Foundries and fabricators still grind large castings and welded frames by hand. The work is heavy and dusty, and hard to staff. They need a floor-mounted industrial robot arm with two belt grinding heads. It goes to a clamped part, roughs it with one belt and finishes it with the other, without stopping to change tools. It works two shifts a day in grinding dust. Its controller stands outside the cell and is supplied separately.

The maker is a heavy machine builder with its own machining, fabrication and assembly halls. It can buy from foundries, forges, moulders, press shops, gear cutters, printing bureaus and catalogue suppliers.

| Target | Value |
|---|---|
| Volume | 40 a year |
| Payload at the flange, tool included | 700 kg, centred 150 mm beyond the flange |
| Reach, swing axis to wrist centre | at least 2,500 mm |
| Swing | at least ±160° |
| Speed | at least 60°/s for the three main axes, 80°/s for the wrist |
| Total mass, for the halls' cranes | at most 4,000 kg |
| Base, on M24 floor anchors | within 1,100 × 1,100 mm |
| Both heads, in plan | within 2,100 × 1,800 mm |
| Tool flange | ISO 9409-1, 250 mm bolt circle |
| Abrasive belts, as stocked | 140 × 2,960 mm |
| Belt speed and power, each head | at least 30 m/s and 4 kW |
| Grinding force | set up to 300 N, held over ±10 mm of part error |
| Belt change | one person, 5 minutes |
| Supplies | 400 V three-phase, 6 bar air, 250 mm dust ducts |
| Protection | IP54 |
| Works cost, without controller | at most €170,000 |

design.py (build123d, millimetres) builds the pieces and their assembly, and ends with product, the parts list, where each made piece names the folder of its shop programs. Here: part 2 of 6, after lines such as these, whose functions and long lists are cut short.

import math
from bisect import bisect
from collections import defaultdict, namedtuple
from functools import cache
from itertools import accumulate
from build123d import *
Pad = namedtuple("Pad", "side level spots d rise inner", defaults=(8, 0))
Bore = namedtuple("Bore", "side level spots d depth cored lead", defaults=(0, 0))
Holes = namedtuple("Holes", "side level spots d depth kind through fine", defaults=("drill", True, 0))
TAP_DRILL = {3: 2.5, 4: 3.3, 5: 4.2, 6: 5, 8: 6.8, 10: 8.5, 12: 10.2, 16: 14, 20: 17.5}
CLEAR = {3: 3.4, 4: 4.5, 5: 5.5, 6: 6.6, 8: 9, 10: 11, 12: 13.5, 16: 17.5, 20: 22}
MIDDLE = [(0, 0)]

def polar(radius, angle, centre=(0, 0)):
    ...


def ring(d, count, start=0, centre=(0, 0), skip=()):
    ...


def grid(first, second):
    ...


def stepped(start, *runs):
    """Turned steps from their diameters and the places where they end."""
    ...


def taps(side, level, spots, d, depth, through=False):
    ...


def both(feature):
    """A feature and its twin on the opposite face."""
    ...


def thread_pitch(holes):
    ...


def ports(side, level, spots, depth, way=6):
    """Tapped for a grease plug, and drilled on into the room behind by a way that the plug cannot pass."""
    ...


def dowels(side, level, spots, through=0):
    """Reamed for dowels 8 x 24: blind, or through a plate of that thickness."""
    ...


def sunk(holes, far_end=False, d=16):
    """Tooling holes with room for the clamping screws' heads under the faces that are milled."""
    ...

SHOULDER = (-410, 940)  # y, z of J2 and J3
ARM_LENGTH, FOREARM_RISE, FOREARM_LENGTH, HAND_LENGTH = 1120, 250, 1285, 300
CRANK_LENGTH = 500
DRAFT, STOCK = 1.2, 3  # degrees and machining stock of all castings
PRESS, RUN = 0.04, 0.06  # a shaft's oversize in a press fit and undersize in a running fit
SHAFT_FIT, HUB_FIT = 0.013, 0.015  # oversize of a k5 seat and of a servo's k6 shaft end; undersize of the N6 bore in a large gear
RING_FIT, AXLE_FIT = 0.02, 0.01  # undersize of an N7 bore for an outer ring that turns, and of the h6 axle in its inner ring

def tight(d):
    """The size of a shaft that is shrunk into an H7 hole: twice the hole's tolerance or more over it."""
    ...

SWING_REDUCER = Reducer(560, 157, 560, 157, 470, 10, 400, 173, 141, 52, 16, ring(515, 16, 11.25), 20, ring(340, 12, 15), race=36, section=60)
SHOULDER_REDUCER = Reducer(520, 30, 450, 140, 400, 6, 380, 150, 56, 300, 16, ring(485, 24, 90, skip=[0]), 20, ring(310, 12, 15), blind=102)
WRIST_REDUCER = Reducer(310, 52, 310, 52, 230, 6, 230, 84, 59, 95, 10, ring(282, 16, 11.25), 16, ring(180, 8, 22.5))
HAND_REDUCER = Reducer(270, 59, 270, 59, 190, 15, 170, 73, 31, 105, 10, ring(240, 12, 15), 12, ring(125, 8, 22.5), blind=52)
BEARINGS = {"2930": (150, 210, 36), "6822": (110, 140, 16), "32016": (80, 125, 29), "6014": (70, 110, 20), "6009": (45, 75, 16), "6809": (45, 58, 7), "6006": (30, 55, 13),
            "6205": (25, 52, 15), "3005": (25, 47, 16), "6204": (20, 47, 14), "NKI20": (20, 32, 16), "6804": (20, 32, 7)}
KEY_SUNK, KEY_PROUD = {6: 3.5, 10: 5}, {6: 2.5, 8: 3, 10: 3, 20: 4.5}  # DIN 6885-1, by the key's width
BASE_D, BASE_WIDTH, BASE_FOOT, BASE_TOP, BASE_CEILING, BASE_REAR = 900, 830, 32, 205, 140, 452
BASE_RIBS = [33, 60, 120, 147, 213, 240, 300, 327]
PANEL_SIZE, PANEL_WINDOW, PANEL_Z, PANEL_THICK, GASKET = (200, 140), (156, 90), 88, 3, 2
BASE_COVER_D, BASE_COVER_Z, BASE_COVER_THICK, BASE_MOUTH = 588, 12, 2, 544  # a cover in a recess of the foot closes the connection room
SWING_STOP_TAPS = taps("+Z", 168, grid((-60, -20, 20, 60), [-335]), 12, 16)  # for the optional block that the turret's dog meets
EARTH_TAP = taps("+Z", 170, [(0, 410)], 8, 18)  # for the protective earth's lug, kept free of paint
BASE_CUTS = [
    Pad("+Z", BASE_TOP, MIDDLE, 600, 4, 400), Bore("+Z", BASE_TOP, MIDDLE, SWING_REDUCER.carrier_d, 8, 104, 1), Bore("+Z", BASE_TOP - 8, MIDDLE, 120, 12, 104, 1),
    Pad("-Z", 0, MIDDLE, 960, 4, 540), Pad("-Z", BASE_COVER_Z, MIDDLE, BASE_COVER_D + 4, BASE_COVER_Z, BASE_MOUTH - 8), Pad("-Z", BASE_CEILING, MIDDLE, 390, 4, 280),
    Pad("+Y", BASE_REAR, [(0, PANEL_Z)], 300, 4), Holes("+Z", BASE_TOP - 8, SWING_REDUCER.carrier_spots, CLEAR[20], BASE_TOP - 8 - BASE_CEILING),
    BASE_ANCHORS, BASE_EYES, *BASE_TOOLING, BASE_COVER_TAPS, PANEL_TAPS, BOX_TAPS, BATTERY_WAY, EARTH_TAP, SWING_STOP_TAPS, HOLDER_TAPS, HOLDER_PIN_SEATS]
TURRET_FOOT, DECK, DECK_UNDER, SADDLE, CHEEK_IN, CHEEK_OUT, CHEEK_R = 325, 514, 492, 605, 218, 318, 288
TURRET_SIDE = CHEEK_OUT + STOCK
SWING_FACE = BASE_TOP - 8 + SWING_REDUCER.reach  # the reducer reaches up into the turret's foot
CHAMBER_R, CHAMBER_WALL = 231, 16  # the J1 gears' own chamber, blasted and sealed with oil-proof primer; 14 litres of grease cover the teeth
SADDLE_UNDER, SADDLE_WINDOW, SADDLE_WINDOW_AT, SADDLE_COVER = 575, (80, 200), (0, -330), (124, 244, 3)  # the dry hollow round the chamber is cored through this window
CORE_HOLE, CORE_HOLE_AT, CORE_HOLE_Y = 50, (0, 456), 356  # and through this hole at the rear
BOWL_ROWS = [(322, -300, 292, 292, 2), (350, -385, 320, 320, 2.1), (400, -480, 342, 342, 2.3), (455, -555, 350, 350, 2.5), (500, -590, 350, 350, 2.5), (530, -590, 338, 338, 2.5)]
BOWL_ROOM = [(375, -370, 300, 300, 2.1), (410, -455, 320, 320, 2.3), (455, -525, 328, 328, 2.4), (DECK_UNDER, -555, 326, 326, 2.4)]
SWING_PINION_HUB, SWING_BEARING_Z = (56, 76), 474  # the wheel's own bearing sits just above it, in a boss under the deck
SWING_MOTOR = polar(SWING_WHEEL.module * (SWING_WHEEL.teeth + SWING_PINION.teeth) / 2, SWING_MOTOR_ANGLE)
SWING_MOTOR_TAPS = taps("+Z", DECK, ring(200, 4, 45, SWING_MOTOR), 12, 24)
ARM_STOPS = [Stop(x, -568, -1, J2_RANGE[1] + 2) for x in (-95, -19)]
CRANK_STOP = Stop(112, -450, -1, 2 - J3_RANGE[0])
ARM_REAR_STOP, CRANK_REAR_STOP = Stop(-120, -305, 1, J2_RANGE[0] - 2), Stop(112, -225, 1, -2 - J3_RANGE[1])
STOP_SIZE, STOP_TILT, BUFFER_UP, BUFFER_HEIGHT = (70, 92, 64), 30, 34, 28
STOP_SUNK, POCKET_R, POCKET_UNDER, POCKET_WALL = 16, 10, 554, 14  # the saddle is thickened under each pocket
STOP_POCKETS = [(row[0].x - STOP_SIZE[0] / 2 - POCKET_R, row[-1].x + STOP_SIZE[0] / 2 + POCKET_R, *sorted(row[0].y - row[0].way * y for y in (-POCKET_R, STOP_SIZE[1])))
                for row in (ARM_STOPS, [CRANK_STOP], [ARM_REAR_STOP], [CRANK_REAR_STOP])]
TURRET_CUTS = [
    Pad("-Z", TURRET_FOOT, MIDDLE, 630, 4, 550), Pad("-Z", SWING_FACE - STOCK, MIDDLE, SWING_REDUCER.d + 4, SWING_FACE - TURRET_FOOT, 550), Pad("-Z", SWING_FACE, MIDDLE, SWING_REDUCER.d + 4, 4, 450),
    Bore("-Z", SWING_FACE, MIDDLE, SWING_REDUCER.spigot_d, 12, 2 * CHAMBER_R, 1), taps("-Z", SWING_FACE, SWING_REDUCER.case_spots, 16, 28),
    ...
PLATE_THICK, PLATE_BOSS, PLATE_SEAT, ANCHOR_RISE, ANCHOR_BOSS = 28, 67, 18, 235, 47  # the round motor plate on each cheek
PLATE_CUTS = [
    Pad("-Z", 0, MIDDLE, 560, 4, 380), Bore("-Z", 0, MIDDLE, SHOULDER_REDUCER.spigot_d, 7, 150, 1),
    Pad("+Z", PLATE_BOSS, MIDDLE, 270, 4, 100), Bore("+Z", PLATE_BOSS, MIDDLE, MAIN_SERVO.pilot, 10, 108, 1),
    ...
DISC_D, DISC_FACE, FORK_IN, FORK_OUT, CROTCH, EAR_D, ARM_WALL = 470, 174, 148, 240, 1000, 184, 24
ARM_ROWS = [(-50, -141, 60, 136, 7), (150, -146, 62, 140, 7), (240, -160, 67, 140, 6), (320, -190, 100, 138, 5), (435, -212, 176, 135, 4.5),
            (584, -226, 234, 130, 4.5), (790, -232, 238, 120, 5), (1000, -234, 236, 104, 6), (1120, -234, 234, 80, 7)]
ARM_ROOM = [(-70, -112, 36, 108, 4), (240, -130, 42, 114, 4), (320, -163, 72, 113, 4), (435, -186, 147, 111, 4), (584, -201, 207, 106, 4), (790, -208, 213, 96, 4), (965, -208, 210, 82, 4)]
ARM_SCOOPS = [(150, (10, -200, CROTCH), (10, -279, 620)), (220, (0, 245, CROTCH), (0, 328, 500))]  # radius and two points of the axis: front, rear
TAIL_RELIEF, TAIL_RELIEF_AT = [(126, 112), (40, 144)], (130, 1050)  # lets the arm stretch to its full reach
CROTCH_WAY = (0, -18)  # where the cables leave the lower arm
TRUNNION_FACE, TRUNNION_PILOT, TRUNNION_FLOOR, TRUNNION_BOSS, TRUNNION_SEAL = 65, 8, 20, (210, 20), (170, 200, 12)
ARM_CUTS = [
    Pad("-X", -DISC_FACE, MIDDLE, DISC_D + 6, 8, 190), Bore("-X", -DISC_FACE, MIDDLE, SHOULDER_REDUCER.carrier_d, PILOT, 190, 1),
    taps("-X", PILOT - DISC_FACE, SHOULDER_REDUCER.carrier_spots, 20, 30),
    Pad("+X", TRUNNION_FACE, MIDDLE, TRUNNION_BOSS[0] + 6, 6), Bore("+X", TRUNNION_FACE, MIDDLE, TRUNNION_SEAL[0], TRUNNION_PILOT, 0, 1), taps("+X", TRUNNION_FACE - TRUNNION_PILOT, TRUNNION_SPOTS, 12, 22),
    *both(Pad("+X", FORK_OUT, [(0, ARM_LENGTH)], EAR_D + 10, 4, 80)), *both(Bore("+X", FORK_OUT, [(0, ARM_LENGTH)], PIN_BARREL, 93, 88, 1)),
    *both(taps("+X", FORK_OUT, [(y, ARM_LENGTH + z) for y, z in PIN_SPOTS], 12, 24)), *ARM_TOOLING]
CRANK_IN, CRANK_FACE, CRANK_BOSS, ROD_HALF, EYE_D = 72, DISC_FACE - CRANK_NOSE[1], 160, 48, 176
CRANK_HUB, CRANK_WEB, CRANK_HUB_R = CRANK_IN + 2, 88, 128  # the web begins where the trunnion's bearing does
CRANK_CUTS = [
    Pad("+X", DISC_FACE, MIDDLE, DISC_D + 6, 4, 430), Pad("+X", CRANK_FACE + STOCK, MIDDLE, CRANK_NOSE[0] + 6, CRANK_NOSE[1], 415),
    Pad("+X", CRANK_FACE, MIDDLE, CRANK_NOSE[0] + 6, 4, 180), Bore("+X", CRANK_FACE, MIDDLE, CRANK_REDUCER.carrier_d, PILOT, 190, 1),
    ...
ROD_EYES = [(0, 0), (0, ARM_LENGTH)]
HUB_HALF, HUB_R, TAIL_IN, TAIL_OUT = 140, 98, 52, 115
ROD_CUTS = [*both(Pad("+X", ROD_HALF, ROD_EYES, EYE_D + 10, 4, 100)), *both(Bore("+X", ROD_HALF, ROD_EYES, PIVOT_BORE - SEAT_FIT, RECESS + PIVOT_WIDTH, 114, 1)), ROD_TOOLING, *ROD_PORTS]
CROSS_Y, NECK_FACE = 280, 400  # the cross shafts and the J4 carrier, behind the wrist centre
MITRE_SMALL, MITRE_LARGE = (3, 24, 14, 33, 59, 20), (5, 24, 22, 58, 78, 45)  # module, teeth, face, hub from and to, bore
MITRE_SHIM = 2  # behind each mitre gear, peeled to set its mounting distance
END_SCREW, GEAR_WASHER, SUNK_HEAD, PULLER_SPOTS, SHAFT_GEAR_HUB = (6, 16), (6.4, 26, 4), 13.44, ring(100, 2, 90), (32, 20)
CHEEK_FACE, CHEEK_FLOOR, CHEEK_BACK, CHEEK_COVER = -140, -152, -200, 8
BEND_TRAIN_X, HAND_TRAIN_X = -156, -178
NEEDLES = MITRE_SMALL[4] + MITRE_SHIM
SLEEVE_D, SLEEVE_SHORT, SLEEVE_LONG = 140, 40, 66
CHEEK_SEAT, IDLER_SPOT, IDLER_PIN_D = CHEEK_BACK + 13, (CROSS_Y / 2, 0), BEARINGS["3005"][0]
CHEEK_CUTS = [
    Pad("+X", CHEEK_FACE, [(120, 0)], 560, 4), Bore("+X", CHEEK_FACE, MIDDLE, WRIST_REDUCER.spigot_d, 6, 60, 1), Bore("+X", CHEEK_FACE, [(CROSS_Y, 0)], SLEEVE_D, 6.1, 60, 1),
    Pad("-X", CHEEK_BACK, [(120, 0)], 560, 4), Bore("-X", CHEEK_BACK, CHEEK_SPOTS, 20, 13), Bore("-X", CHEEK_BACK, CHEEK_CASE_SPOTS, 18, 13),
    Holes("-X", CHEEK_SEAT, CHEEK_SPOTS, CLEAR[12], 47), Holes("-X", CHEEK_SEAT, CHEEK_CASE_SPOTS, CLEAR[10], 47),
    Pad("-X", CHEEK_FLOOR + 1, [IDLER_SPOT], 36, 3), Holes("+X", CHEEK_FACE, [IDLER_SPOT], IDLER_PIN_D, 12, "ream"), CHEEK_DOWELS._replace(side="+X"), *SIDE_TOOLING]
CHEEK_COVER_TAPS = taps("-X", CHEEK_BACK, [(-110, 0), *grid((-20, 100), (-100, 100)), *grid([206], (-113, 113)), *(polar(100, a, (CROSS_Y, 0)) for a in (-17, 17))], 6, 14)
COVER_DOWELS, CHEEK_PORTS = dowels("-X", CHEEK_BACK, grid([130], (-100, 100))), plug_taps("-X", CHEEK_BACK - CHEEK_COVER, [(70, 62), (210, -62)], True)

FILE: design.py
CHEEK_CUTS += [CHEEK_COVER_TAPS, COVER_DOWELS]
CHEEK_COVER_CUTS = [Holes("-X", CHEEK_PORTS.level, CHEEK_COVER_TAPS.spots, CLEAR[6], CHEEK_COVER), Holes("-X", CHEEK_PORTS.level, [IDLER_SPOT], IDLER_PIN_D, CHEEK_COVER, "ream"),
                    dowels("-X", CHEEK_PORTS.level, COVER_DOWELS.spots, CHEEK_COVER), CHEEK_PORTS, Bore("+X", CHEEK_BACK, grid((0, CROSS_Y), [0]), GEAR_WASHER[1] + 8, 4)]
# Floor and dowelled cover carry the idlers' pin at both ends: the 6.4 kN of both motors' peak bend it with 45 MPa and press its seats with 14
IDLER_PIN = stepped(0.5 - CHEEK_FACE, (tight(IDLER_PIN_D), -CHEEK_FLOOR - 1), (31, -BEND_TRAIN_X), (IDLER_PIN_D - AXLE_FIT, CHEEK_COVER - CHEEK_BACK))
BODY_RING, BODY_SIDE, BODY_FRONT, BODY_D = -86, 135, -195, 270
BODY_COVER_SPOTS = ring(156, 6)
# The J6 reducer's input runs in a cartridge with two bearings, the first close behind its mitre gear: at rated torque the gear gives 0.03
CARTRIDGE_SEAT = -BODY_FRONT - 16
CARTRIDGE = stepped(NEEDLES, (80, CARTRIDGE_SEAT - 14), (124 - RUN / 2, CARTRIDGE_SEAT), (160, CARTRIDGE_SEAT + 8))
CARTRIDGE_BORE = stepped(NEEDLES, (BEARINGS["6204"][1], NEEDLES + BEARINGS["6204"][2]), (42, CARTRIDGE[-1][2] - BEARINGS["6006"][2]), (BEARINGS["6006"][1], CARTRIDGE[-1][2]))
CARTRIDGE_SPOTS = ring(144, 6, 30)
CARTRIDGE_CUTS = [Holes("+Z", CARTRIDGE[-1][2], CARTRIDGE_SPOTS, CLEAR[6], 8), Holes("+Z", CARTRIDGE[-1][2], ring(102, 6), 14, 22)]  # screws, and ways for the grease
BODY_TOOLING = sunk(Holes("-X", BODY_RING - STOCK, [polar(143, a) for a in (30, 90, 150)], 8, 60))
BODY_CUTS = [
    Pad("-X", BODY_RING, MIDDLE, 320, 4, 210), Bore("-X", BODY_RING, MIDDLE, WRIST_REDUCER.carrier_d, 30, 124, 1), taps("-X", BODY_RING + 30, WRIST_REDUCER.carrier_spots, 16, 36),
    Pad("+X", BODY_SIDE, MIDDLE, 190, 4, 110), Bore("+X", BODY_SIDE, MIDDLE, 130, 26, 124, 1), taps("+X", BODY_SIDE, BODY_COVER_SPOTS, 6, 14),
    Pad("-Z", BODY_FRONT, MIDDLE, 280, 4, 116), Bore("-Z", BODY_FRONT, MIDDLE, HAND_REDUCER.spigot_d, 16, 120, 1), taps("-Z", BODY_FRONT, HAND_REDUCER.case_spots, 10, 20),
    Bore("-Z", -CARTRIDGE_SEAT, MIDDLE, round(CARTRIDGE[1][0]), 15, 120, 1), taps("-Z", -CARTRIDGE_SEAT, CARTRIDGE_SPOTS, 6, 14, True), *BODY_TOOLING]
BODY_COVER = [(130 - RUN, -24, 0), (176, 0, 10)]
THRUST_SLEEVE = (25, 21, BODY_SIDE + BODY_COVER[0][1] - MITRE_SMALL[4] - MITRE_SHIM)  # outside, inside, length
BODY_PORTS = ports("+Z", 10, ring(90, 2, 90), 34)
BODY_COVER_CUTS = [Bore("-Z", -24, MIDDLE, 47 - RING_FIT, 14, 0, 1), Bore("-Z", -10, MIDDLE, 40, 3), Holes("+Z", 10, BODY_COVER_SPOTS, CLEAR[6], 10), *BODY_PORTS]
# Tool face after ISO 9409-1: circle 250, pilot 160.
FLANGE_SPOTS, FLANGE_DOWELS = ring(250, 12, skip=(3, 9)), ring(250, 2, 90)
FLANGE, FLANGE_BORE, FLANGE_SEAT = [(280, 0, 38)], [(160, 0, 8), (60, 8, 32), (HAND_REDUCER.carrier_d, 32, 38)], 21
FLANGE_TOOLING = Holes("-Z", 0, ring(205, 2), 8, 38)
FLANGE_CUTS = [FLANGE_TOOLING, Bore("-Z", 8, HAND_REDUCER.carrier_spots, 20, 13), Holes("-Z", FLANGE_SEAT, HAND_REDUCER.carrier_spots, CLEAR[12], 11),
               taps("-Z", 0, FLANGE_SPOTS, 12, 27), Holes("-Z", 0, FLANGE_DOWELS, 12, 20, "ream", False)]

# ---------------------------------------------------------------- tool: x across, y along the heads, z toward the flange
ADAPTER_THICK, CLAMP_PLATE_THICK, CLAMP_PLATE_SEAT = 20, 25, -32
ADAPTER = [(-408, -170, 25), (408, -170, 25), (408, 125, 25), (170, 160, 100), (-170, 160, 100), (-408, 125, 25)]
CLAMP_PLATE = (-195, 195, -160, 215)
SLIDE_AT, FLOAT = (313, -15), 15
SLIDE_SPOTS = grid((-75, 75), (-65, 65))
ADAPTER_SPOTS = [(way * SLIDE_AT[0] + x, SLIDE_AT[1] + y) for way in (-1, 1) for x, y in SLIDE_SPOTS]
POST_FOOT, POST_AT, POST_LENGTH, POST_BLOCK = -168, (0, 34), 280, (80, 25, 66)
POST_BLOCK_AT = (0, POST_FOOT + POST_BLOCK[1] / 2)
POST_BLOCK_SPOTS = grid((-29, 29), POST_BLOCK_AT[1:])
POST_BLOCK_CUTS = [Holes("+Z", POST_BLOCK[2], POST_BLOCK_SPOTS, CLEAR[8], POST_BLOCK[2]), taps("-Y", POST_FOOT, [POST_AT], 12, POST_BLOCK[1], True)]
PLUG_BOX, PLUG_BOX_X, MANIFOLD, MANIFOLD_X, SUPPLY_SPOTS = (76, 98, 40), 290, (26, 90, 36), 353, [(-16, -60), (0, 60)]  # on the adapter, for each head
PLUG_BOX_GLANDS = [("-Y", 12, 15), ("+Y", -20, 12), ("+Y", 20, 7)]  # side, x and cable: hybrid cable, motor, valves and sensor
MANIFOLD_OUTLETS = grid([0], (-20, 0, 20))
ADAPTER_CUTS = [taps("+Z", 0, POST_BLOCK_SPOTS, 8, ADAPTER_THICK, True), Holes("+Z", 0, FLANGE_SPOTS + ADAPTER_SPOTS, CLEAR[12], ADAPTER_THICK), Holes("+Z", 0, FLANGE_DOWELS, 12, ADAPTER_THICK, "ream"),
                taps("+Z", 0, [(way * x + a, b) for way in (-1, 1) for x in (PLUG_BOX_X, MANIFOLD_X) for a, b in SUPPLY_SPOTS], 6, ADAPTER_THICK, True)]
CLAMP_PLATE_TOOLING = Holes("+Z", -ADAPTER_THICK, grid((-165, 165), [185]), 8, CLAMP_PLATE_THICK)
CLAMP_PLATE_CUTS = [Bore("-Z", -ADAPTER_THICK - CLAMP_PLATE_THICK, FLANGE_SPOTS, 20, 13), Holes("-Z", CLAMP_PLATE_SEAT, FLANGE_SPOTS, CLEAR[12], 12), CLAMP_PLATE_TOOLING]
CASE_IN, SIDE_PLATE, FRAME_HALF, FRAME_WALL, SHEET, GUARD_WIDTH = 466, 12, 44, 20, 3, 276
CASE_MID = CASE_IN + SIDE_PLATE + FRAME_HALF
CASE_OUT = CASE_MID + FRAME_HALF + SIDE_PLATE
GUARD_MID = CASE_OUT + SHEET + GUARD_WIDTH / 2
WHEEL_AT, MOTOR_AT, IDLER_AT = (-405, -205), (161.5, -241), (660, -295)
WHEEL_D, WHEEL_HUB_D, IDLER_D, BELT_WIDTH, BELT_X, BELT_THICK = 350, 290, 170, 140, 711, 1.5
CASE = [(-490, -115, 24), (-490, -252, 30), (-425, -312, 60), (62, -312, 6), (78, -355, 26), (285, -355, 24), (285, -115, 30)]
CASE_SPOTS = [*grid((-300, -110), (-125, -302)), (30, -302), (100, -125), (275, -160), (255, -345)]
NOSE_PLATE, NOSE_PLATE_Z, HATCH_Y = (104, 105, 6), -180, -235
NOSE_TAPS = taps("-Y", CASE[0][0], grid((-20, 20), [NOSE_PLATE_Z]), 6, 12)
HATCH_TAPS = taps("-Z", CASE[2][1], grid((-28, 28), [HATCH_Y + 35]), 6, 12)
REST_TAPS = taps("-Z", CASE[2][1], grid((-35, -19, 19, 35), [HATCH_Y + 68]), 4, 13)  # for a work rest; screws keep the dust out of them
FRAME_DOWELS = both(dowels("+X", FRAME_HALF, [(-400, -125), (275, -290)]))  # they keep the spindle's two bearings in line
# The toothed belt is changed through a hatch under the motor: without its end screw the motor's pulley slides off inside the loop,
# and with the spindle cap off the slack belt passes round the spindle's end. The guard, the wheel and the main bearing stay on.
BELT_HATCH, BELT_COVER = (-32, 32, 110, 236), (-54, 54, 92, 264)
BELT_COVER_TAPS = taps("-Z", CASE[4][1], grid((-33, -11, 11, 33), (102, 244)), 4, 10)
FRAME_CUTS = [*both(taps("+X", FRAME_HALF, CASE_SPOTS, 8, 22)), *FRAME_DOWELS, NOSE_TAPS, HATCH_TAPS, REST_TAPS, BELT_COVER_TAPS]
TABLE_SPOTS = grid((SLIDE_AT[1] - 45, SLIDE_AT[1] + 45), (-155, -215))
GRINDER_SPOTS, SPINDLE_CAP_SPOTS, UNIT_SPOTS = ring(165, 4), ring(140, 4, 45), ring(120, 4, 45)
MOTOR_SHIFT = 3  # the motor slides each way to tension the toothed belt, and a long key reaches its screws
GRINDER_SHAFT = (28, 60)  # j6, a sliding fit in the pulley, which an end screw clamps against a spacer
KEY_SPOTS = [*GRINDER_SPOTS, *MIDDLE]
CAP_SPIGOT, UNIT_SPIGOT = (124, 8), (100, 10)  # they centre the spindle cap and the flange unit UCFC 208 in the side plates
TENSIONER_SPOTS = grid((400, 480), (-265, -325))
TENSIONER_Y, TENSIONER_SECTION, TENSION_STROKE, YOKE_Y = (295, 515), (88, 100), 25, (575, 715)
TAKE_UP = 15  # the stroke that is left for a long or stretched belt
YOKE_SPOTS = grid([0], (IDLER_AT[1] - 35, IDLER_AT[1] + 35))
YOKE_HEEL, YOKE_TAPER = 690, 50  # from here its tail tapers toward the guard, at this angle
YOKE_TIP = round(YOKE_HEEL + TENSIONER_SECTION[0] * math.tan(math.radians(YOKE_TAPER)), 1)


def about(centre, spots):
    return [(centre[0] + a, centre[1] + b) for a, b in spots]


PLATE_HOLES, PLATE_DOWELS = Holes("+X", SIDE_PLATE / 2, CASE_SPOTS, CLEAR[8], SIDE_PLATE), dowels("+X", SIDE_PLATE / 2, FRAME_DOWELS[0].spots, SIDE_PLATE)
INNER_PLATE_CUTS = [Bore("+X", SIDE_PLATE / 2, [WHEEL_AT], CAP_SPIGOT[0], SIDE_PLATE, CAP_SPIGOT[0] - 4, 1), PLATE_DOWELS, PLATE_HOLES, Holes("+X", SIDE_PLATE / 2, TABLE_SPOTS, CLEAR[12], SIDE_PLATE),
                    taps("+X", SIDE_PLATE / 2, about(WHEEL_AT, SPINDLE_CAP_SPOTS), 6, SIDE_PLATE, True)]
OUTER_PLATE = [*CASE[:5], (515, -355, 10), (515, -235, 20), (285, -115, 30)]
OUTER_PLATE_CUTS = [Bore("+X", SIDE_PLATE / 2, [WHEEL_AT], UNIT_SPIGOT[0], SIDE_PLATE, 96, 1), PLATE_DOWELS, PLATE_HOLES, Holes("+X", SIDE_PLATE / 2, TENSIONER_SPOTS, CLEAR[10], SIDE_PLATE),
                    taps("+X", SIDE_PLATE / 2, about(WHEEL_AT, UNIT_SPOTS), 12, SIDE_PLATE, True)]
SPINDLE_X, PULLEY_X, PULLEY_WIDTH, MOTOR_TEETH, SPINDLE_TEETH, BELT_PITCH = 451, 491, 36, 32, 44, 8
SPINDLE, SPINDLE_KEYS = stepped(0, (25 + SHAFT_FIT, 15), (32, 40), (tight(35), 76), (40 + SHAFT_FIT, 196), (32 - AXLE_FIT, 314)), [57, 260]
SPINDLE_CUTS = [taps("+Z", SPINDLE[-1][2], MIDDLE, 12, 26)]
SPINDLE_CAP = [(CAP_SPIGOT[0] - RUN / 2, -CAP_SPIGOT[1], 0), (154, 0, 6), (90, 6, 26)]
SPINDLE_CAP_CUTS = [Bore("-Z", -CAP_SPIGOT[1], MIDDLE, 52, CAP_SPIGOT[1] + 17, 0, 1), Holes("+Z", SPINDLE_CAP[1][2], SPINDLE_CAP_SPOTS, CLEAR[6], SPINDLE_CAP[1][2])]  # its bearing floats; the flange unit locates the spindle
# The sleeve's bore is ground 0.04 over: the hub closes it by 0.02 to 0.03, and the wheel slides on with 0.02 to 0.03 of play.
WHEEL_SLEEVE, WHEEL_SLEEVE_BORE, WHEEL_WASHER = [(70, -64, -56), (tight(52), -56, 56)], [(32.04, -64, 56)], (13, 60, 10)  # the end screw clamps steel on steel
WHEEL_HUB, WHEEL_HUB_BORE = [(WHEEL_HUB_D, -70, 70)], [(266, -70, -56), (52, -56, 56), (266, 56, 70)]
WHEEL_WINDOWS = Bore("+Z", 56, ring(165, 6, 30), 70, 112)
IDLER_CROWN = [(IDLER_D / 2 - drop, z) for drop, z in ((2, -75), (1, -74), (0, -25), (0, 25), (1, 74), (2, 75))]  # centres the belt
IDLER_BORE = [(52 - RING_FIT, -75, -45), (46, -45, 45), (52 - RING_FIT, 45, 75)]
# Tracking: the axle rocks 1.5 degrees each way on a pin along the belt's pull, and two opposed knobs with lock nuts hold its tail
TRACKING_PIN, TRACKING_PIN_X, TRACKING_KNOB_X, TRACKING_STUD, YOKE_BORE, AXLE_TAIL = (16, 100), 26, -30, 45, 46, 36
IDLER_AXLE = stepped(-84, (AXLE_TAIL, -30), (YOKE_BORE - 0.7, -6), (40, 66), (32, 85), (25 - AXLE_FIT, 205.3))  # the washer seats on its end and leaves the bearings free
IDLER_AXLE_CUTS = [taps("+Z", IDLER_AXLE[-1][2], MIDDLE, 10, 24), Holes("+X", YOKE_BORE / 2, [(0, TRACKING_PIN_X - FRAME_HALF)], TRACKING_PIN[0], YOKE_BORE, "ream")]
TRACKING_TAPS = [taps(side, IDLER_AT[1] + way * TENSIONER_SECTION[1] / 2, [(TRACKING_KNOB_X, IDLER_AT[0])], 8, 28, True) for side, way in (("+Z", 1), ("-Z", -1))]
YOKE_CUTS = [Bore("+X", TENSIONER_SECTION[0] / 2, [IDLER_AT], YOKE_BORE, TENSIONER_SECTION[0]), Holes("+Y", YOKE_Y[1], YOKE_SPOTS, CLEAR[10], YOKE_Y[1] - YOKE_Y[0]),
             Holes("+Y", YOKE_Y[1], [(TRACKING_PIN_X, IDLER_AT[1])], TRACKING_PIN[0], TRACKING_PIN[1] + 2, "ream", False), *TRACKING_TAPS,
             Bore("+Y", YOKE_Y[1] + 42, YOKE_SPOTS, 20, 42), Bore("+Y", YOKE_TIP, [(TRACKING_PIN_X, IDLER_AT[1])], 26, YOKE_TIP - YOKE_Y[1])]
GUARD_R, GUARD_SLOPE, GUARD_REAR, GUARD_UNDER = 200, 8, 850, -490
GUARD_LIP = (WHEEL_AT[0] - GUARD_R, WHEEL_AT[1] - 12)
GUARD_CROWN = (GUARD_LIP[0], WHEEL_AT[1] + GUARD_R * math.tan(math.radians(45 + GUARD_SLOPE / 2)), GUARD_R)
BAND = [GUARD_LIP, GUARD_CROWN, (GUARD_REAR, GUARD_CROWN[1] - (GUARD_REAR - GUARD_LIP[0]) * math.tan(math.radians(GUARD_SLOPE)), 4.5), (GUARD_REAR, -470)]
HOOD = [(GUARD_REAR - 2, -467), (655, GUARD_UNDER + SHEET / 2, 4.5), (50, GUARD_UNDER + SHEET / 2, 4.5), (-84, -443)]
HOOD_SHORT = (10, -475)  # the hood's mouth slants back to here on the outer side
GUARD_SIDE = [*BAND, *HOOD[1:], (-106, -317, 10), (-425, -317, 120)]
GUARD_DOOR = [*BAND, *HOOD[1:3], HOOD_SHORT, (-16, -372, 30), (-440, -378, 120)]
SPOUT_D, SPOUT_Z, SPOUT_LENGTH, SPOUT_WALL = 250, -335, 140, 3
DOOR_SPOTS, KNOB_SPOT = [(-170, -130), (200, -200)], (365, -335)
DOOR_POST_D = 20
DOOR_POST_CUTS = [taps("+Z", GUARD_WIDTH, MIDDLE, 8, 24)]
STAY_Y, STAY_THICK, BAR_THICK, BAR_SCREWS = 325, 25, 10, (160, 255)
HOOD_TAB, HOOD_TAB_AT = (125, 50, 6), (708, STAY_Y - 58)  # stiffens the hood ahead of its bar
STAY_TOP = IDLER_AT[1] - TENSIONER_SECTION[1] / 2
STAY_SPOTS = grid((-32, 32), [STAY_Y])
STAY_CUTS = [Holes("+Z", STAY_TOP, STAY_SPOTS, CLEAR[8], 25), taps("-Z", GUARD_UNDER, grid((-9, 9), [STAY_Y]), 8, 20)]

# ---------------------------------------------------------------- conduit
CONDUIT_D, CLAMP_RISE, BRACKET = 60, 75, 8
FRONT_BRACKET, FRONT_BRACKET_X, FRONT_CLAMP = [(-586, SADDLE + BRACKET / 2), (-665, SADDLE + BRACKET / 2, 16), (-665, 524, 16), (-785, 524)], (-35, 55), (10, -745)
LEFT_BRACKET, LEFT_BRACKET_Z = [(-CHEEK_OUT - PLATE_THICK - BRACKET / 2, -606), (-CHEEK_OUT - PLATE_THICK - BRACKET / 2, -545, 16), (-715, -545)], (960, 1050)
LEFT_CLAMP = (-682, 1020)
SIDE_BRACKET, SIDE_BRACKET_Y = [(TURRET_SIDE + BRACKET / 2, 595), (TURRET_SIDE + BRACKET / 2, 530, 16), (720, 530, 16), (720, 615)], (-450, -220)
SHELF_X, SHELF_CLAMPS = (450, 730), [(635, -410), (500, -260)]
POST_CUTS = [taps("-Z", 0, MIDDLE, 12, 24), taps("+Z", POST_LENGTH, MIDDLE, 12, 26)]


# ================================================================ sketches and features
def point(axis, level, spot=(0, 0)):
    a, b = spot[:2]
    return Vector(*{"X": (level, a, b), "Y": (a, level, b), "Z": (a, b, level)}[axis[-1]])


def toward(side):
    return point(side, -1 if side[0] == "-" else 1)


def plane(side, level, spot=(0, 0)):
    return Plane(point(side, level, spot), x_dir=point(side, 0, (1, 0)), z_dir=toward(side))


def at(side, level, spot=(0, 0)):
    return plane(side, level, spot).location


def trace(corners, closed=True):
    """Lines and arcs through corners (a, b) or (a, b, radius)."""
    points, runs = [Vector(*c[:2]) for c in corners], []
    for k, (here, corner) in enumerate(zip(points, corners)):
        if len(corner) < 3 or not corner[2]:
            runs.append([here])
            continue
        back, on = (points[k - 1] - here).normalized(), (points[(k + 1) % len(points)] - here).normalized()
        half, r = math.radians(back.get_angle(on)) / 2, corner[2]
        runs.append([here + back * (r / math.tan(half)), here + (back + on).normalized() * (r / math.sin(half) - r), here + on * (r / math.tan(half))])
    edges = []
    for k, run in enumerate(runs):
        if len(run) == 3:
            edges.append(Edge.make_three_point_arc(*run))
        following = runs[(k + 1) % len(runs)][0]
        if (closed or k + 1 < len(runs)) and (following - run[-1]).length > 1e-6:
            edges.append(Edge.make_line(run[-1], following))
    return edges


def outline(corners):
    return Face(Wire(trace(corners)))


def oblong(a0, a1, b0, b1, r=0):
    return outline([(a0, b0, r), (a1, b0, r), (a1, b1, r), (a0, b1, r)])


def centred(width, height, r=0, spot=(0, 0)):
    return oblong(spot[0] - width / 2, spot[0] + width / 2, spot[1] - height / 2, spot[1] + height / 2, r)


def disc(d, spot=(0, 0)):
    return Face(Wire.make_circle(d / 2, Plane((*spot, 0))))


def discs(d, spots):
    return [disc(d, spot) for spot in spots]


def wrap(first, r1, second, r2):
    """The outline that a belt takes round two circles."""
    heading = math.degrees(math.atan2(second[1] - first[1], second[0] - first[0]))
    spread = math.degrees(math.acos((r1 - r2) / math.dist(first, second)))
    a = [Vector(*polar(r1, heading + turn, first)) for turn in (spread, 180, -spread)]
    b = [Vector(*polar(r2, heading + turn, second)) for turn in (-spread, 0, spread)]
    return Face(Wire([Edge.make_three_point_arc(*a), Edge.make_line(a[2], b[0]), Edge.make_three_point_arc(*b), Edge.make_line(b[2], a[0])]))


def laid(axis, level, sketch):
    return Pos(point(axis, level)) * ({"X": Plane.YZ, "Y": Plane.XZ, "Z": Plane.XY}[axis].location * sketch)


def prism(axis, start, end, *sketches, mode=Mode.ADD):
    """Extrudes sketches along an axis from one level to another."""
    return extrude([laid(axis, start, sketch) for sketch in sketches], abs(end - start), dir=point(axis, math.copysign(1, end - start)), mode=mode)


def cut(axis, start, end, *sketches):
    prism(axis, start, end, *sketches, mode=Mode.SUBTRACT)


def drafted(axis, parting, ends, sketch, edge=0, draft=DRAFT, mode=Mode.ADD):
    """Extrudes a sketch from the parting to each end with draft, and rounds the end's edges."""
    for end in ends:
        way, foot = point(axis, end - parting), laid(axis, parting, sketch)
        foot = foot if foot.normal_at().dot(way) > 0 else -foot
        solid = Solid.extrude(foot, way)
        solid = solid.draft([f for f in solid.faces() if abs(f.normal_at().dot(way)) < 1e-3], Plane(point(axis, parting), z_dir=way), draft)
        if edge:
            solid = solid.fillet(edge, solid.faces().sort_by(Axis((0, 0, 0), way))[-1].edges())
        add(solid, mode=mode)


def spin(axis, corners, spot=(0, 0), mode=Mode.ADD):
    """Revolves a half section of corners (radius, level) about an axis through a spot."""
    radial = point(axis, 0, (0.6, 0.8))
    section = Plane(point(axis, 0, spot), x_dir=radial, z_dir=radial.cross(toward(axis))).location * outline(corners)
    return revolve(section, Axis(point(axis, 0, spot), toward(axis)), mode=mode)


def solid_of(axis, corners, spot=(0, 0), mode=Mode.ADD):
    """The same for a section that reaches the axis at both ends."""
    return spin(axis, [(0, corners[0][1]), *corners, (0, corners[-1][1])], spot, mode)


def contour(steps, inside=False, edge=0.5):
    """The (radius, z) line of turned steps, with every outer corner chamfered."""
    line, way = [], 1 if inside else -1
    for k, (d, start, end, *lead) in enumerate(steps):
        r = d / 2
        free = [j not in range(len(steps)) or (steps[j][0] - d) * way > 2.5 * edge for j in (k - 1, k + 1)]
        if lead:
            line += [(r - lead[0] * math.tan(math.radians(30)), start), (r, start + lead[0])]
        else:
            line += [(r + way * edge, start), (r, start + edge)] if free[0] else [(r, start)]
        line += [(r, end - edge), (r + way * edge, end)] if free[1] else [(r, end)]
    return line


def turned(steps, bore=(), edge=0.5):
    inside = contour(bore, True) if bore else [(0, steps[0][1]), (0, steps[-1][2])]
    spin("Z", contour(steps, edge=edge) + inside[::-1])


def drill_depth(holes):
    """How deep the drill's full diameter goes in a blind hole."""
    return holes.depth + {"drill": 0, "ream": 0, "tap": 3 * thread_pitch(holes)}[holes.kind]


def drill_size(holes):
    if holes.kind == "tap":
        return holes.d - holes.fine if holes.fine else TAP_DRILL[holes.d]
    return holes.d - 0.3 * (holes.kind == "ream")


def machine(features, frame=Location()):
    """Cuts pads, bores and holes into the part being built."""
    drills = []
    for f in features:
        r = f.d / 2
        if isinstance(f, Pad):
            line = [(0, f.rise), (r, f.rise), (r, 0), (0, 0)]
        elif isinstance(f, Bore):
            mouth = [(r + f.lead, 0), (r, -f.lead)] if f.lead else [(r, 0)]
            line = [(0, 0), *mouth, (r, -f.depth), (0, -f.depth)]
        elif f.through:
            line = [(0, 0), (r, 0), (r, -f.depth), (0, -f.depth)]
        else:
            core, deep = drill_size(f) / 2, drill_depth(f)
            step = [(core, -f.depth), (core, -deep)] if core < r else []
            line = [(0, 0), (r, 0), (r, -f.depth), *step, (0, -deep - core / math.tan(math.radians(59)))]
        tool = Solid.revolve(Plane.XZ.location * outline(line), 360, Axis.Z)
        tools = [frame * at(f.side, f.level, spot) * Rot(0, 0, 37) * tool for spot in f.spots]
        if isinstance(f, Holes):
            drills += tools
        else:
            add(tools, mode=Mode.SUBTRACT, clean=False)
    if drills:
        add(drills, mode=Mode.SUBTRACT, clean=False)


def section(x, y0, y1, half, n):
    """A full, rounded outline across X that leans in from the parting at z = 0."""
    y, wide, lean, edges = (y0 + y1) / 2, (y1 - y0) / 2, half * math.tan(math.radians(2.5)), []
    for high in (half, -half):
        turns = [k * math.pi / 400 for k in range(401)]
        rise = [math.sin(t) ** (2 / n) if 0 < k < 400 else 0 for k, t in enumerate(turns)]
        fine = [Vector(x, y + (wide - lean * r) * math.copysign(abs(math.cos(t)) ** (2 / n), math.cos(t)), high * r) for t, r in zip(turns, rise)]
        run = [0, *accumulate((b - a).length for a, b in zip(fine, fine[1:]))]
        spots = [(bisect(run, s := run[-1] * k / 18) - 1, s) for k in range(1, 18)]
        points = [fine[0], *(fine[i] + (fine[i + 1] - fine[i]) * ((s - run[i]) / (run[i + 1] - run[i])) for i, s in spots), fine[-1]]
        ways = [Vector(0, -lean, way * high).normalized() * (run[-1] / 18) for way in (1, -1)]
        edges.append(Edge.make_spline(points, ways, parameters=list(range(19)), scale=False))
    return Wire(edges)


def even(rows, count):
    """Rows at even steps, on curves that pass through the given ones and never overshoot them."""
    steps = [b[0] - a[0] for a, b in zip(rows, rows[1:])]
    rates = [[(v - u) / h for u, v in zip(a, b)] for a, b, h in zip(rows, rows[1:], steps)]
    slopes = [rates[0], *([2 * p * q / (p + q) if p * q > 0 else 0 for p, q in zip(a, b)] for a, b in zip(rates, rates[1:])), rates[-1]]
    for i in range(count):
        s, k = i * sum(steps) / (count - 1), 0
        while k < len(steps) - 1 and s > steps[k]:
            s, k = s - steps[k], k + 1
        t, h = s / steps[k], steps[k]
        yield [(1 + 2 * t) * (1 - t) ** 2 * a + t * (1 - t) ** 2 * h * p + t * t * (3 - 2 * t) * b + t * t * (t - 1) * h * q for a, b, p, q in zip(rows[k], rows[k + 1], slopes[k], slopes[k + 1])]


def sculpt(rows, along, across, count=16):
    """Lofts a smooth body through rows."""
    frame = Plane((0, 0, 0), x_dir=toward(along), z_dir=toward(along).cross(toward(across))).location
    add(Solid.make_loft([frame * section(*row) for row in even(rows, count)]))


def strip(axis, start, end, path, thickness):
    """Bent sheet: its middle line is thickened and extruded along the bends."""
    faces = []
    for edge in trace(path, closed=False):
        rails = [[edge @ t + (edge % t).cross(Vector(0, 0, way * thickness / 2)) for t in (0, 0.5, 1)] for way in (1, -1)]
        sides = [Edge.make_line(p[0], p[2]) if edge.geom_type == GeomType.LINE else Edge.make_three_point_arc(*p) for p in rails]
        faces.append(Face(Wire([*sides, *(Edge.make_line(rails[0][k], rails[1][k]) for k in (0, 2))])))
    prism(axis, start, end, faces[0].fuse(*faces[1:]).faces()[0])


def tooth_half_angle(module, teeth, radius, backlash):
    involute = lambda a: math.tan(a) - a
    pitch, pressure = module * teeth / 2, math.radians(20)
    return (math.pi * module / 2 - backlash) / (2 * pitch) + involute(pressure) - involute(math.acos(min(pitch * math.cos(pressure) / radius, 1)))


BACKLASH = 0.15


def toothed(gear):
    """The outline of an involute spur gear with a tooth on +x."""
    pitch = gear.module * gear.teeth / 2
    root, tip = pitch - 1.25 * gear.module, pitch + gear.module
    foot = max(root, pitch * math.cos(math.radians(20)))
    flank = lambda r, k, way: Vector(*polar(r, 360 * k / gear.teeth + way * math.degrees(tooth_half_angle(gear.module, gear.teeth, r, BACKLASH))))
    edges = []
    for k in range(gear.teeth):
        for way in (-1, 1):
            edges.append(Edge.make_three_point_arc(*(flank(r, k, way) for r in (foot, pitch, tip))))
            if foot > root:
                edges.append(Edge.make_line(flank(root, k, way), flank(foot, k, way)))
        edges += [Edge.make_line(flank(tip, k, -1), flank(tip, k, 1)), Edge.make_line(flank(root, k, 1), flank(root, k + 1, -1))]
    return Face(Wire(edges))


def keyway_reach(bore, key):
    return bore / 2 + KEY_PROUD[key] + 0.3


def bored(steps):
    solid_of("Z", contour(steps, True), mode=Mode.SUBTRACT)


def keyed_bore(start, end, bore, key):
    bored([(bore, start, end)])
    cut("Z", start, end, oblong(0, keyway_reach(bore, key), -key / 2, key / 2))


def key_outline(width, length, z=0):
    return wrap((0, z - (length - width) / 2), width / 2, (0, z + (length - width) / 2), width / 2)

def sleeve_steps(length):
    return [(SLEEVE_D - RUN, 0, length)], [(75, 0, 16), (68, 16, length - 16), (75, length - 16, length)]


def round_core(axis, corners, spot=(0, 0)):
    with BuildPart() as core:
        solid_of(axis, corners, spot)
    return core.part


def pin_core(axis, d, start, end, spot=(0, 0), print_length=40):
    """A plain core with a tapered print at each end."""
    return round_core(axis, [(d / 2 - 4, start - print_length), (d / 2, start), (d / 2, end), (d / 2 - 4, end + print_length)], spot)


def blend(builder, radius):
    """Fillets every inside corner of the part being built."""
    solid, beside = builder.part.solid(), defaultdict(list)
    for face in solid.faces():
        for edge in face.edges():
            beside[edge].append(face)

    def hollow(edge):
        first, second = (face.normal_at(edge @ 0.43) for face in beside[edge])
        return first.dot(second) < 0.97 and solid.is_inside(edge @ 0.43 + (first - second).normalized() * 0.5)

    add(solid.fillet(radius, [edge for edge, faces in beside.items() if len(faces) == 2 and edge.length > 0.01 and hollow(edge)]), mode=Mode.REPLACE)


def cast(form, cores, cuts):
    """A casting: its outer form, less its cores, machined."""
    with BuildPart() as casting:
        add(form)
        for core in cores:
            add(core, mode=Mode.SUBTRACT)
        machine(cuts)
    return casting.part


def lathe_piece(steps, bore=(), cuts=(), edge=0.5, groove=None, inner_groove=None):
    with BuildPart() as piece:
        turned(steps, bore, edge)
        if groove:
            cut("Z", *groove[1:], (disc(2 * groove[0]) - disc(groove[0])).face())
        if inner_groove:
            cut("Z", *inner_groove[1:], disc(inner_groove[0]))
        machine(cuts)
    return piece.part


def flat_piece(axis, start, end, sketch, openings=(), cuts=()):
    with BuildPart() as piece:
        prism(axis, start, end, sketch)
        if openings:
            cut(axis, start, end, *openings)
        machine(cuts)
    return piece.part


# ================================================================ castings
def ridge(reach):
    """How much a face that lies along the pull rises to the parting."""
    return reach * math.tan(math.radians(DRAFT))


def diamond(a0, a1, reach):
    """A band from a0 to a1 that swells by the draft toward the parting at b = 0."""
    return outline([(a0, -reach), (a1, -reach), (a1 + ridge(reach), 0), (a1, reach), (a0, reach), (a0 - ridge(reach), 0)])


@cache
def base_form():
    with BuildPart() as rib:
        drafted("Z", 0, [195], oblong(260, 440, -19, 19), draft=2)
        cut("Y", -30, 30, outline([(436, BASE_FOOT - 2), (460, BASE_FOOT - 2), (460, 200), (280, 200)]))
        slope = max(rib.faces(), key=lambda f: f.normal_at().dot(Vector(1, 0, 1)))
        fillet(slope.edges().sort_by(SortBy.LENGTH)[-2:], 8)
    with BuildPart() as form:
        solid_of("Z", [(BASE_D / 2, -STOCK), (BASE_D / 2 - 2, BASE_FOOT, 6), (328, BASE_FOOT, 12), (292, 180, 30), (290, BASE_TOP + STOCK)])
        for way in (-1, 1):
            cut("Y", -300, 300, outline([(way * BASE_WIDTH / 2, -STOCK), (way * 470, -STOCK), (way * 470, 40), (way * (BASE_WIDTH / 2 - 2), 40)]))
        add([Rot(0, 0, 90 + angle) * rib.part for angle in BASE_RIBS])
        blend(form, 6)
        drafted("Z", 0, [118], oblong(-100, 100, -432, -250, 20), 10, 4)  # front block
        drafted("Z", 100, [SWING_STOP_TAPS.level], oblong(-92, 92, -372, -250, 16), 8, 4)
        drafted("Z", 130, [BASE_FOOT + 2], oblong(-48, 48, -480, -392, 14), draft=3, mode=Mode.SUBTRACT)
        drafted("Z", -STOCK, [EARTH_TAP.level], oblong(-112, 112, 250, 500, 14), 8, 2)  # connector housing
        cut("Y", BASE_REAR + STOCK, 520, oblong(-150, 150, -10, 200))
    return form.part


@cache
def base_cores():
    mouth, dome = BASE_MOUTH / 2, BASE_TOP - 36
    with BuildPart() as core:
        solid_of("Z", [(mouth - 4, -60), (mouth, -STOCK), (mouth, BASE_FOOT), (298, BASE_FOOT, 6), (272, BASE_CEILING + 14, 20), (202, BASE_CEILING + 4), (192, BASE_CEILING - STOCK),
                       (146, BASE_CEILING - STOCK), (126, dome, 10), (52, dome), (52, BASE_TOP + STOCK), (48, BASE_TOP + 45)])
        prism("X", -70, 70, oblong(-350, -230, BASE_FOOT + 4, 140, 15))
        prism("Y", 230, BASE_REAR - 26, oblong(-92, 92, BASE_FOOT + 4, BASE_CEILING, 15))
        prism("Y", 230, BASE_REAR + STOCK, centred(*PANEL_WINDOW, 15, (0, PANEL_Z)))
    return [core.part]


def make_base():
    return cast(base_form(), base_cores(), BASE_CUTS)


@cache
def turret_cheeks():
    y, z = SHOULDER
    with BuildPart() as cheeks:
        drafted("X", 0, (-TURRET_SIDE, TURRET_SIDE), outline([(-90, 425, 40), (y + CHEEK_R - 14, z + CHEEK_R, CHEEK_R - 2), (y - CHEEK_R - 56, z + CHEEK_R, CHEEK_R - 2),
                                                           (-628, 540, 110), (-440, 425, 120)]), 20)
    return cheeks.part


@cache
def turret_form():
    with BuildPart() as dog:  # the dog under the chin, for an optional stop that narrows the swing; a pointed gusset braces it
        prism("Y", -410, -360, outline([(-96, 390), (-96, 306, 10), (0, 264, 20), (96, 306, 10), (96, 390)]))
        prism("Z", 250, 400, outline([(-100, -399), (0, -403), (100, -399), (100, -350), (-100, -350)]), mode=Mode.INTERSECT)
        spin("Y", [(0, -390), (13, -390), (10, -409), (0, -410)], (0, 338))
        drafted("X", 0, (-105, 105), oblong(-392, -325, 262, 400, 12), 6)
        drafted("X", 0, (-36, 36), oblong(-386, -331, 228, 300, 5), 3)
    with BuildPart() as form:
        sculpt(BOWL_ROWS, "Z", "Y", 10)
        cut("Y", -700, 400, outline([(-380, DECK), (0, DECK + ridge(380)), (380, DECK), (380, 560), (-380, 560)]))
        add(turret_cheeks())
        add(dog.part)
        drafted("X", 0, (-40, 40), oblong(330, CORE_HOLE_Y, CORE_HOLE_AT[1] - 38, CORE_HOLE_AT[1] + 38, 4), 3)
        prism("X", -285, 285, oblong(-510, -330, 1170, SHOULDER[1] + CHEEK_R + 1, 8))  # pads that it rests on when it is milled
        for way in (-1, 1):
            drafted("X", way * 270, [way * 354], oblong(-250, 40, 385, 508, 20), 3)
    return form.part


@cache
def turret_cores():
    skirt, wall, bosses = SWING_REDUCER.d / 2 - 1, CHAMBER_R + CHAMBER_WALL, discs(36, SWING_MOTOR_TAPS.spots)
    with BuildPart() as chamber:
        spin("Z", [(0, 280), (skirt, 290), (skirt, SWING_FACE - STOCK), (CHAMBER_R, SWING_FACE - STOCK), (CHAMBER_R, DECK_UNDER, 8), (96, DECK_UNDER), (90, SWING_BEARING_Z - STOCK),
                   (66, SWING_BEARING_Z - STOCK), (66, DECK_UNDER), (44, DECK_UNDER), (44, 555), (0, 558)])
        solid_of("Z", [(54, DECK_UNDER - 20), (54, 545)], SWING_MOTOR)
        cut("Z", SWING_BEARING_Z + 1, DECK, *bosses)
    with BuildPart() as room:
        sculpt(BOWL_ROOM, "Z", "Y", 6)
        prism("X", -285, 285, outline([(-470, 470), (-125, 470), (-130, SADDLE_UNDER, 20), (-585, SADDLE_UNDER, 15), (-570, 535, 20)]))
        cut("Z", POCKET_UNDER, SADDLE, *(oblong(a - POCKET_WALL, b + POCKET_WALL, c - POCKET_WALL, d + POCKET_WALL, 2 * POCKET_R) for a, b, c, d in STOP_POCKETS))
        hollow = outline([(-575, SADDLE_UNDER - 12), (-138, SADDLE_UNDER - 12), (-140, 850), (-645, 810)]) - disc(536, SHOULDER)
        for way in (-1, 1):
            prism("X", way * 242, way * 285, hollow.face())
            prism("Y", -560, -150, outline([(way * 194, SADDLE_UNDER - 4), (way * 250, SADDLE_UNDER - 4), (way * 250, SADDLE_UNDER + 52)]))
        solid_of("Z", [(345, SWING_FACE - 8), (285, SWING_FACE + 48), (wall, SWING_FACE + 48, 10), (wall, DECK_UNDER + CHAMBER_WALL + 2, 12)], mode=Mode.SUBTRACT)
        cut("Z", SWING_BEARING_Z + 1, DECK, *bosses)
        prism("Z", SADDLE_UNDER - 10, SADDLE, centred(*SADDLE_WINDOW, 25, SADDLE_WINDOW_AT))
        prism("Y", 300, CORE_HOLE_Y + 40, disc(CORE_HOLE, CORE_HOLE_AT))
    with BuildPart() as gap:
        prism("Y", -800, 0, outline([(-CHEEK_IN, 1300), (-CHEEK_IN, SADDLE, 60), (CHEEK_IN, SADDLE, 60), (CHEEK_IN, 1300)]))
        seat = [(222, CHEEK_OUT - 27), (257, CHEEK_OUT - 27), (257, TURRET_SIDE), (253, TURRET_SIDE + 40)]
        solid_of("X", [(r, -x) for r, x in seat[::-1]] + seat, SHOULDER)
        add(room.part)
    return [chamber.part, gap.part]


def make_turret():
    with BuildPart() as turret:
        add(cast(turret_form(), turret_cores(), TURRET_CUTS))
        cut("Z", SADDLE - STOP_SUNK, SADDLE + STOCK, *(oblong(*pocket, POCKET_R) for pocket in STOP_POCKETS))
    return turret.part


@cache
def shoulder_plate_form():
    r = SHOULDER_REDUCER.d / 2
    with BuildPart() as form:
        solid_of("Z", [(r + 2, -STOCK), (r, PLATE_THICK, 3), (126, PLATE_THICK, 5), (122, PLATE_BOSS + STOCK)])
        solid_of("Z", [(44, -STOCK), (42, ANCHOR_BOSS + STOCK)], (0, ANCHOR_RISE))
        blend(form, 5)
    return form.part


def shoulder_plate_cores():
    return [round_core("Z", [(76, -40), (80, -STOCK), (76, 40, 10), (54, 44), (54, PLATE_BOSS + STOCK), (50, PLATE_BOSS + 35)])]


def make_shoulder_plate():
    return cast(shoulder_plate_form(), shoulder_plate_cores(), PLATE_CUTS)


def scoops(grow):
    """The hollows under the fork that clear the forearm and its tail."""
    for radius, upper, lower in ARM_SCOOPS:
        way = (Vector(lower) - Vector(upper)).normalized()
        extrude(Plane(Vector(upper) - way * 45, x_dir=(1, 0, 0), z_dir=way).location * disc(2 * (radius + grow)), 800, mode=Mode.SUBTRACT)
    half = [(r + grow, x + grow) for r, x in TAIL_RELIEF]
    solid_of("X", [(r, -x) for r, x in half[::-1]] + half, TAIL_RELIEF_AT, Mode.SUBTRACT)


@cache
def arm_fin():
    with BuildPart() as fin:
        prism("X", -30, 35, outline([(-128, -20), (0, 5), (128, -20), (128, -70, 40), (0, -300, 45), (-128, -70, 40)]))
        prism("Z", -320, 20, diamond(-18, 22, 130), mode=Mode.INTERSECT)
    return fin.part


@cache
def trunnion_boss():
    with BuildPart() as boss:
        prism("X", 0, CRANK_IN, disc(TRUNNION_BOSS[0]))
        prism("Z", -110, 110, diamond(TRUNNION_BOSS[1], TRUNNION_FACE + STOCK, 110), mode=Mode.INTERSECT)
    return boss.part


def struck(stop, outward):
    """A point of a dog's face, in the frame of its link: so far outward from where the middle of the stop's buffer meets it."""
    y, z = polar(BUFFER_HEIGHT, 180 - STOP_TILT, polar(BUFFER_UP - outward, 90 - STOP_TILT))
    spot = Vector(stop.y - stop.way * y - SHOULDER[0], SADDLE + z - SHOULDER[1]).rotate(Axis.Z, -stop.turn)
    return spot.X, spot.Y


def arm_dog(left, right, corners):
    with BuildPart() as dog:
        prism("X", left - 20, right + 20, outline(corners))
        prism("Z", -100, 400, diamond(left, right, 360), mode=Mode.INTERSECT)
    return dog.part


@cache
def lower_arm_form():
    with BuildPart() as flange:
        solid_of("X", [(DISC_D / 2, -190), (DISC_D / 2, -140, 8), (190, -116), (170, -105)])
        prism("Z", -250, 250, diamond(-DISC_FACE - 2, -120, 240), mode=Mode.INTERSECT)
    with BuildPart() as form:
        sculpt(ARM_ROWS, "Z", "X", 22)
        cut("X", -200, 200, outline([(-150, -42), (0, -42 - ridge(150)), (150, -42), (150, -80), (-150, -80)]))
        prism("X", -FORK_OUT - STOCK, FORK_OUT + STOCK, disc(EAR_D, (0, ARM_LENGTH)))
        drafted("Y", 0, (-130, 130), oblong(-FORK_IN, FORK_IN, CROTCH, 1300, 22), draft=-DRAFT, mode=Mode.SUBTRACT)
        scoops(0)
        add(flange.part)
        add([arm_fin(), trunnion_boss()])
        add(arm_dog(-124, 44, [struck(ARM_STOPS[0], -235), (*struck(ARM_STOPS[0], 26), 8), (-280, 244, 12), (-90, 335)]))
        sole = [struck(ARM_REAR_STOP, -200), (*struck(ARM_REAR_STOP, 26), 8), (335, 16, 8)]  # the rear dog is a sole on a web
        add(arm_dog(-156, ARM_REAR_STOP.x + 25, [*sole, (113, 22)]))
        add(arm_dog(-152, -126, [(200, 0), (326, 0), (324, 30, 10), (170, 150)]))
        for x in (-155, 170):
            solid_of("Y", [(20, -95), (15, -128, 4)], (x, 745))
    return form.part


@cache
def lower_arm_cores():
    with BuildPart() as room:
        sculpt(ARM_ROOM, "Z", "X", 16)
        scoops(ARM_WALL - 2)
        add([arm_fin(), trunnion_boss()], mode=Mode.SUBTRACT)
        solid_of("X", [(84, -30), (76, TRUNNION_BOSS[1], 8)])  # thins the fin behind the trunnion
        prism("X", -100, 22, outline([(-50, 60), (-268, 200, 12), (-255, 226, 8), (-50, 322)]))  # hollows the front dog
        spin("Z", [(0, 900), (24, 900), (24, ARM_LENGTH), (0, ARM_LENGTH)], CROTCH_WAY)  # cable way through the crotch
        for way in (-1, 1):
            prism("X", way * 172, way * 206, oblong(-55, 55, 930, 1055, 25))
        spin("X", [(0, -230), (95, -220), (95, -95), (0, -90)])
        ear = [(44, FORK_OUT + STOCK), (EAR_D / 2, FORK_OUT + STOCK), (EAR_D / 2 - 6, 280), (0, 290)]
        spin("X", [(r, -x) for r, x in ear[::-1]] + ear, (0, ARM_LENGTH))
    return [room.part]


def make_lower_arm():
    return cast(lower_arm_form(), lower_arm_cores(), ARM_CUTS)


CRANK_PARTING = 125


@cache
def crank_form():
    r, tail = DISC_D / 2, (CRANK_LENGTH, 0)
    with BuildPart() as form:
        solid_of("X", [(r - 3, CRANK_IN, 10), (r, CRANK_PARTING), (r - 2, DISC_FACE + STOCK)])
        drafted("X", CRANK_PARTING, (CRANK_IN + 6, CRANK_BOSS - 6), wrap((0, 0), 125, tail, 84), 8)
        solid_of("X", [(EAR_D / 2 - 2, CRANK_IN + 2, 3), (EAR_D / 2, CRANK_PARTING), (EAR_D / 2 - 1, CRANK_BOSS + STOCK)], tail)
        solid_of("X", [(214, CRANK_FACE + STOCK, 4), (217, DISC_FACE + STOCK)], mode=Mode.SUBTRACT)
        spin("X", [(205, CRANK_IN), (200, CRANK_WEB, 10), (CRANK_HUB_R + 5, CRANK_WEB, 10), (CRANK_HUB_R, CRANK_HUB), (0, CRANK_HUB), (0, CRANK_IN)], mode=Mode.SUBTRACT)
        drafted("X", CRANK_IN, [120], wrap((290, 0), 55, (345, 0), 52), 10, 5, Mode.SUBTRACT)
        blend(form, 5)
        drafted("X", CRANK_PARTING, (102, DISC_FACE - 4), outline([struck(CRANK_STOP, -74), (*struck(CRANK_STOP, 14), 5), (*polar(308, 112), 10), polar(r - 8, 92), polar(r - 6, 114)]), 3)
        drafted("X", CRANK_PARTING, (86, 142), outline([struck(CRANK_REAR_STOP, -135), (*struck(CRANK_REAR_STOP, 28), 8), (410, -70)]), 3)
    return form.part


def crank_cores():
    return [pin_core("X", 88, CRANK_IN, CRANK_BOSS + STOCK, (CRANK_LENGTH, 0)), pin_core("X", TRUNNION_SEAL[1] - 2 * STOCK, CRANK_HUB, CRANK_FACE + STOCK)]


def make_crank():
    return cast(crank_form(), crank_cores(), CRANK_CUTS)


@cache
def link_rod_form():
    half = ROD_HALF + STOCK
    with BuildPart() as form:
        drafted("X", 0, (-32, 32), outline([(-62, 0), (62, 0), (45, 200, 600), (45, ARM_LENGTH - 200, 600), (62, ARM_LENGTH), (-62, ARM_LENGTH), (-45, ARM_LENGTH - 200, 600), (-45, 200, 600)]), 6, 2)
        for eye in ROD_EYES:
            solid_of("X", [(EYE_D / 2 - 2, -half), (EYE_D / 2, 0), (EYE_D / 2 - 2, half)], eye)
        for way in (-1, 1):
            drafted("X", way * 33, [way * 12], wrap((0, 140), 24, (0, ARM_LENGTH - 140), 24), 6, 6, Mode.SUBTRACT)
        blend(form, 10)
    return form.part


def link_rod_cores():
    return [pin_core("X", 114, -ROD_HALF - STOCK, ROD_HALF + STOCK, eye) for eye in ROD_EYES]


def make_link_rod():
    return cast(link_rod_form(), link_rod_cores(), ROD_CUTS)


@cache
def forearm_tail():
    half = TAIL_OUT + STOCK
    with BuildPart() as tail:
        drafted("X", 0, (-108, 108), outline([(40, -50, 20), (230, -5, 300), (CRANK_LENGTH + 84, -108, 82), (CRANK_LENGTH + 84, 84, 82), (40, 90, 20)]), 12)
        solid_of("X", [(EAR_D / 2 - 3, -half), (EAR_D / 2, 0), (EAR_D / 2 - 3, half)], (CRANK_LENGTH, 0))
        prism("X", -85, 85, oblong(CRANK_LENGTH, CRANK_LENGTH + 94, -78, 78, 8))  # the heel that it stands on when the nose is milled
    return tail.part
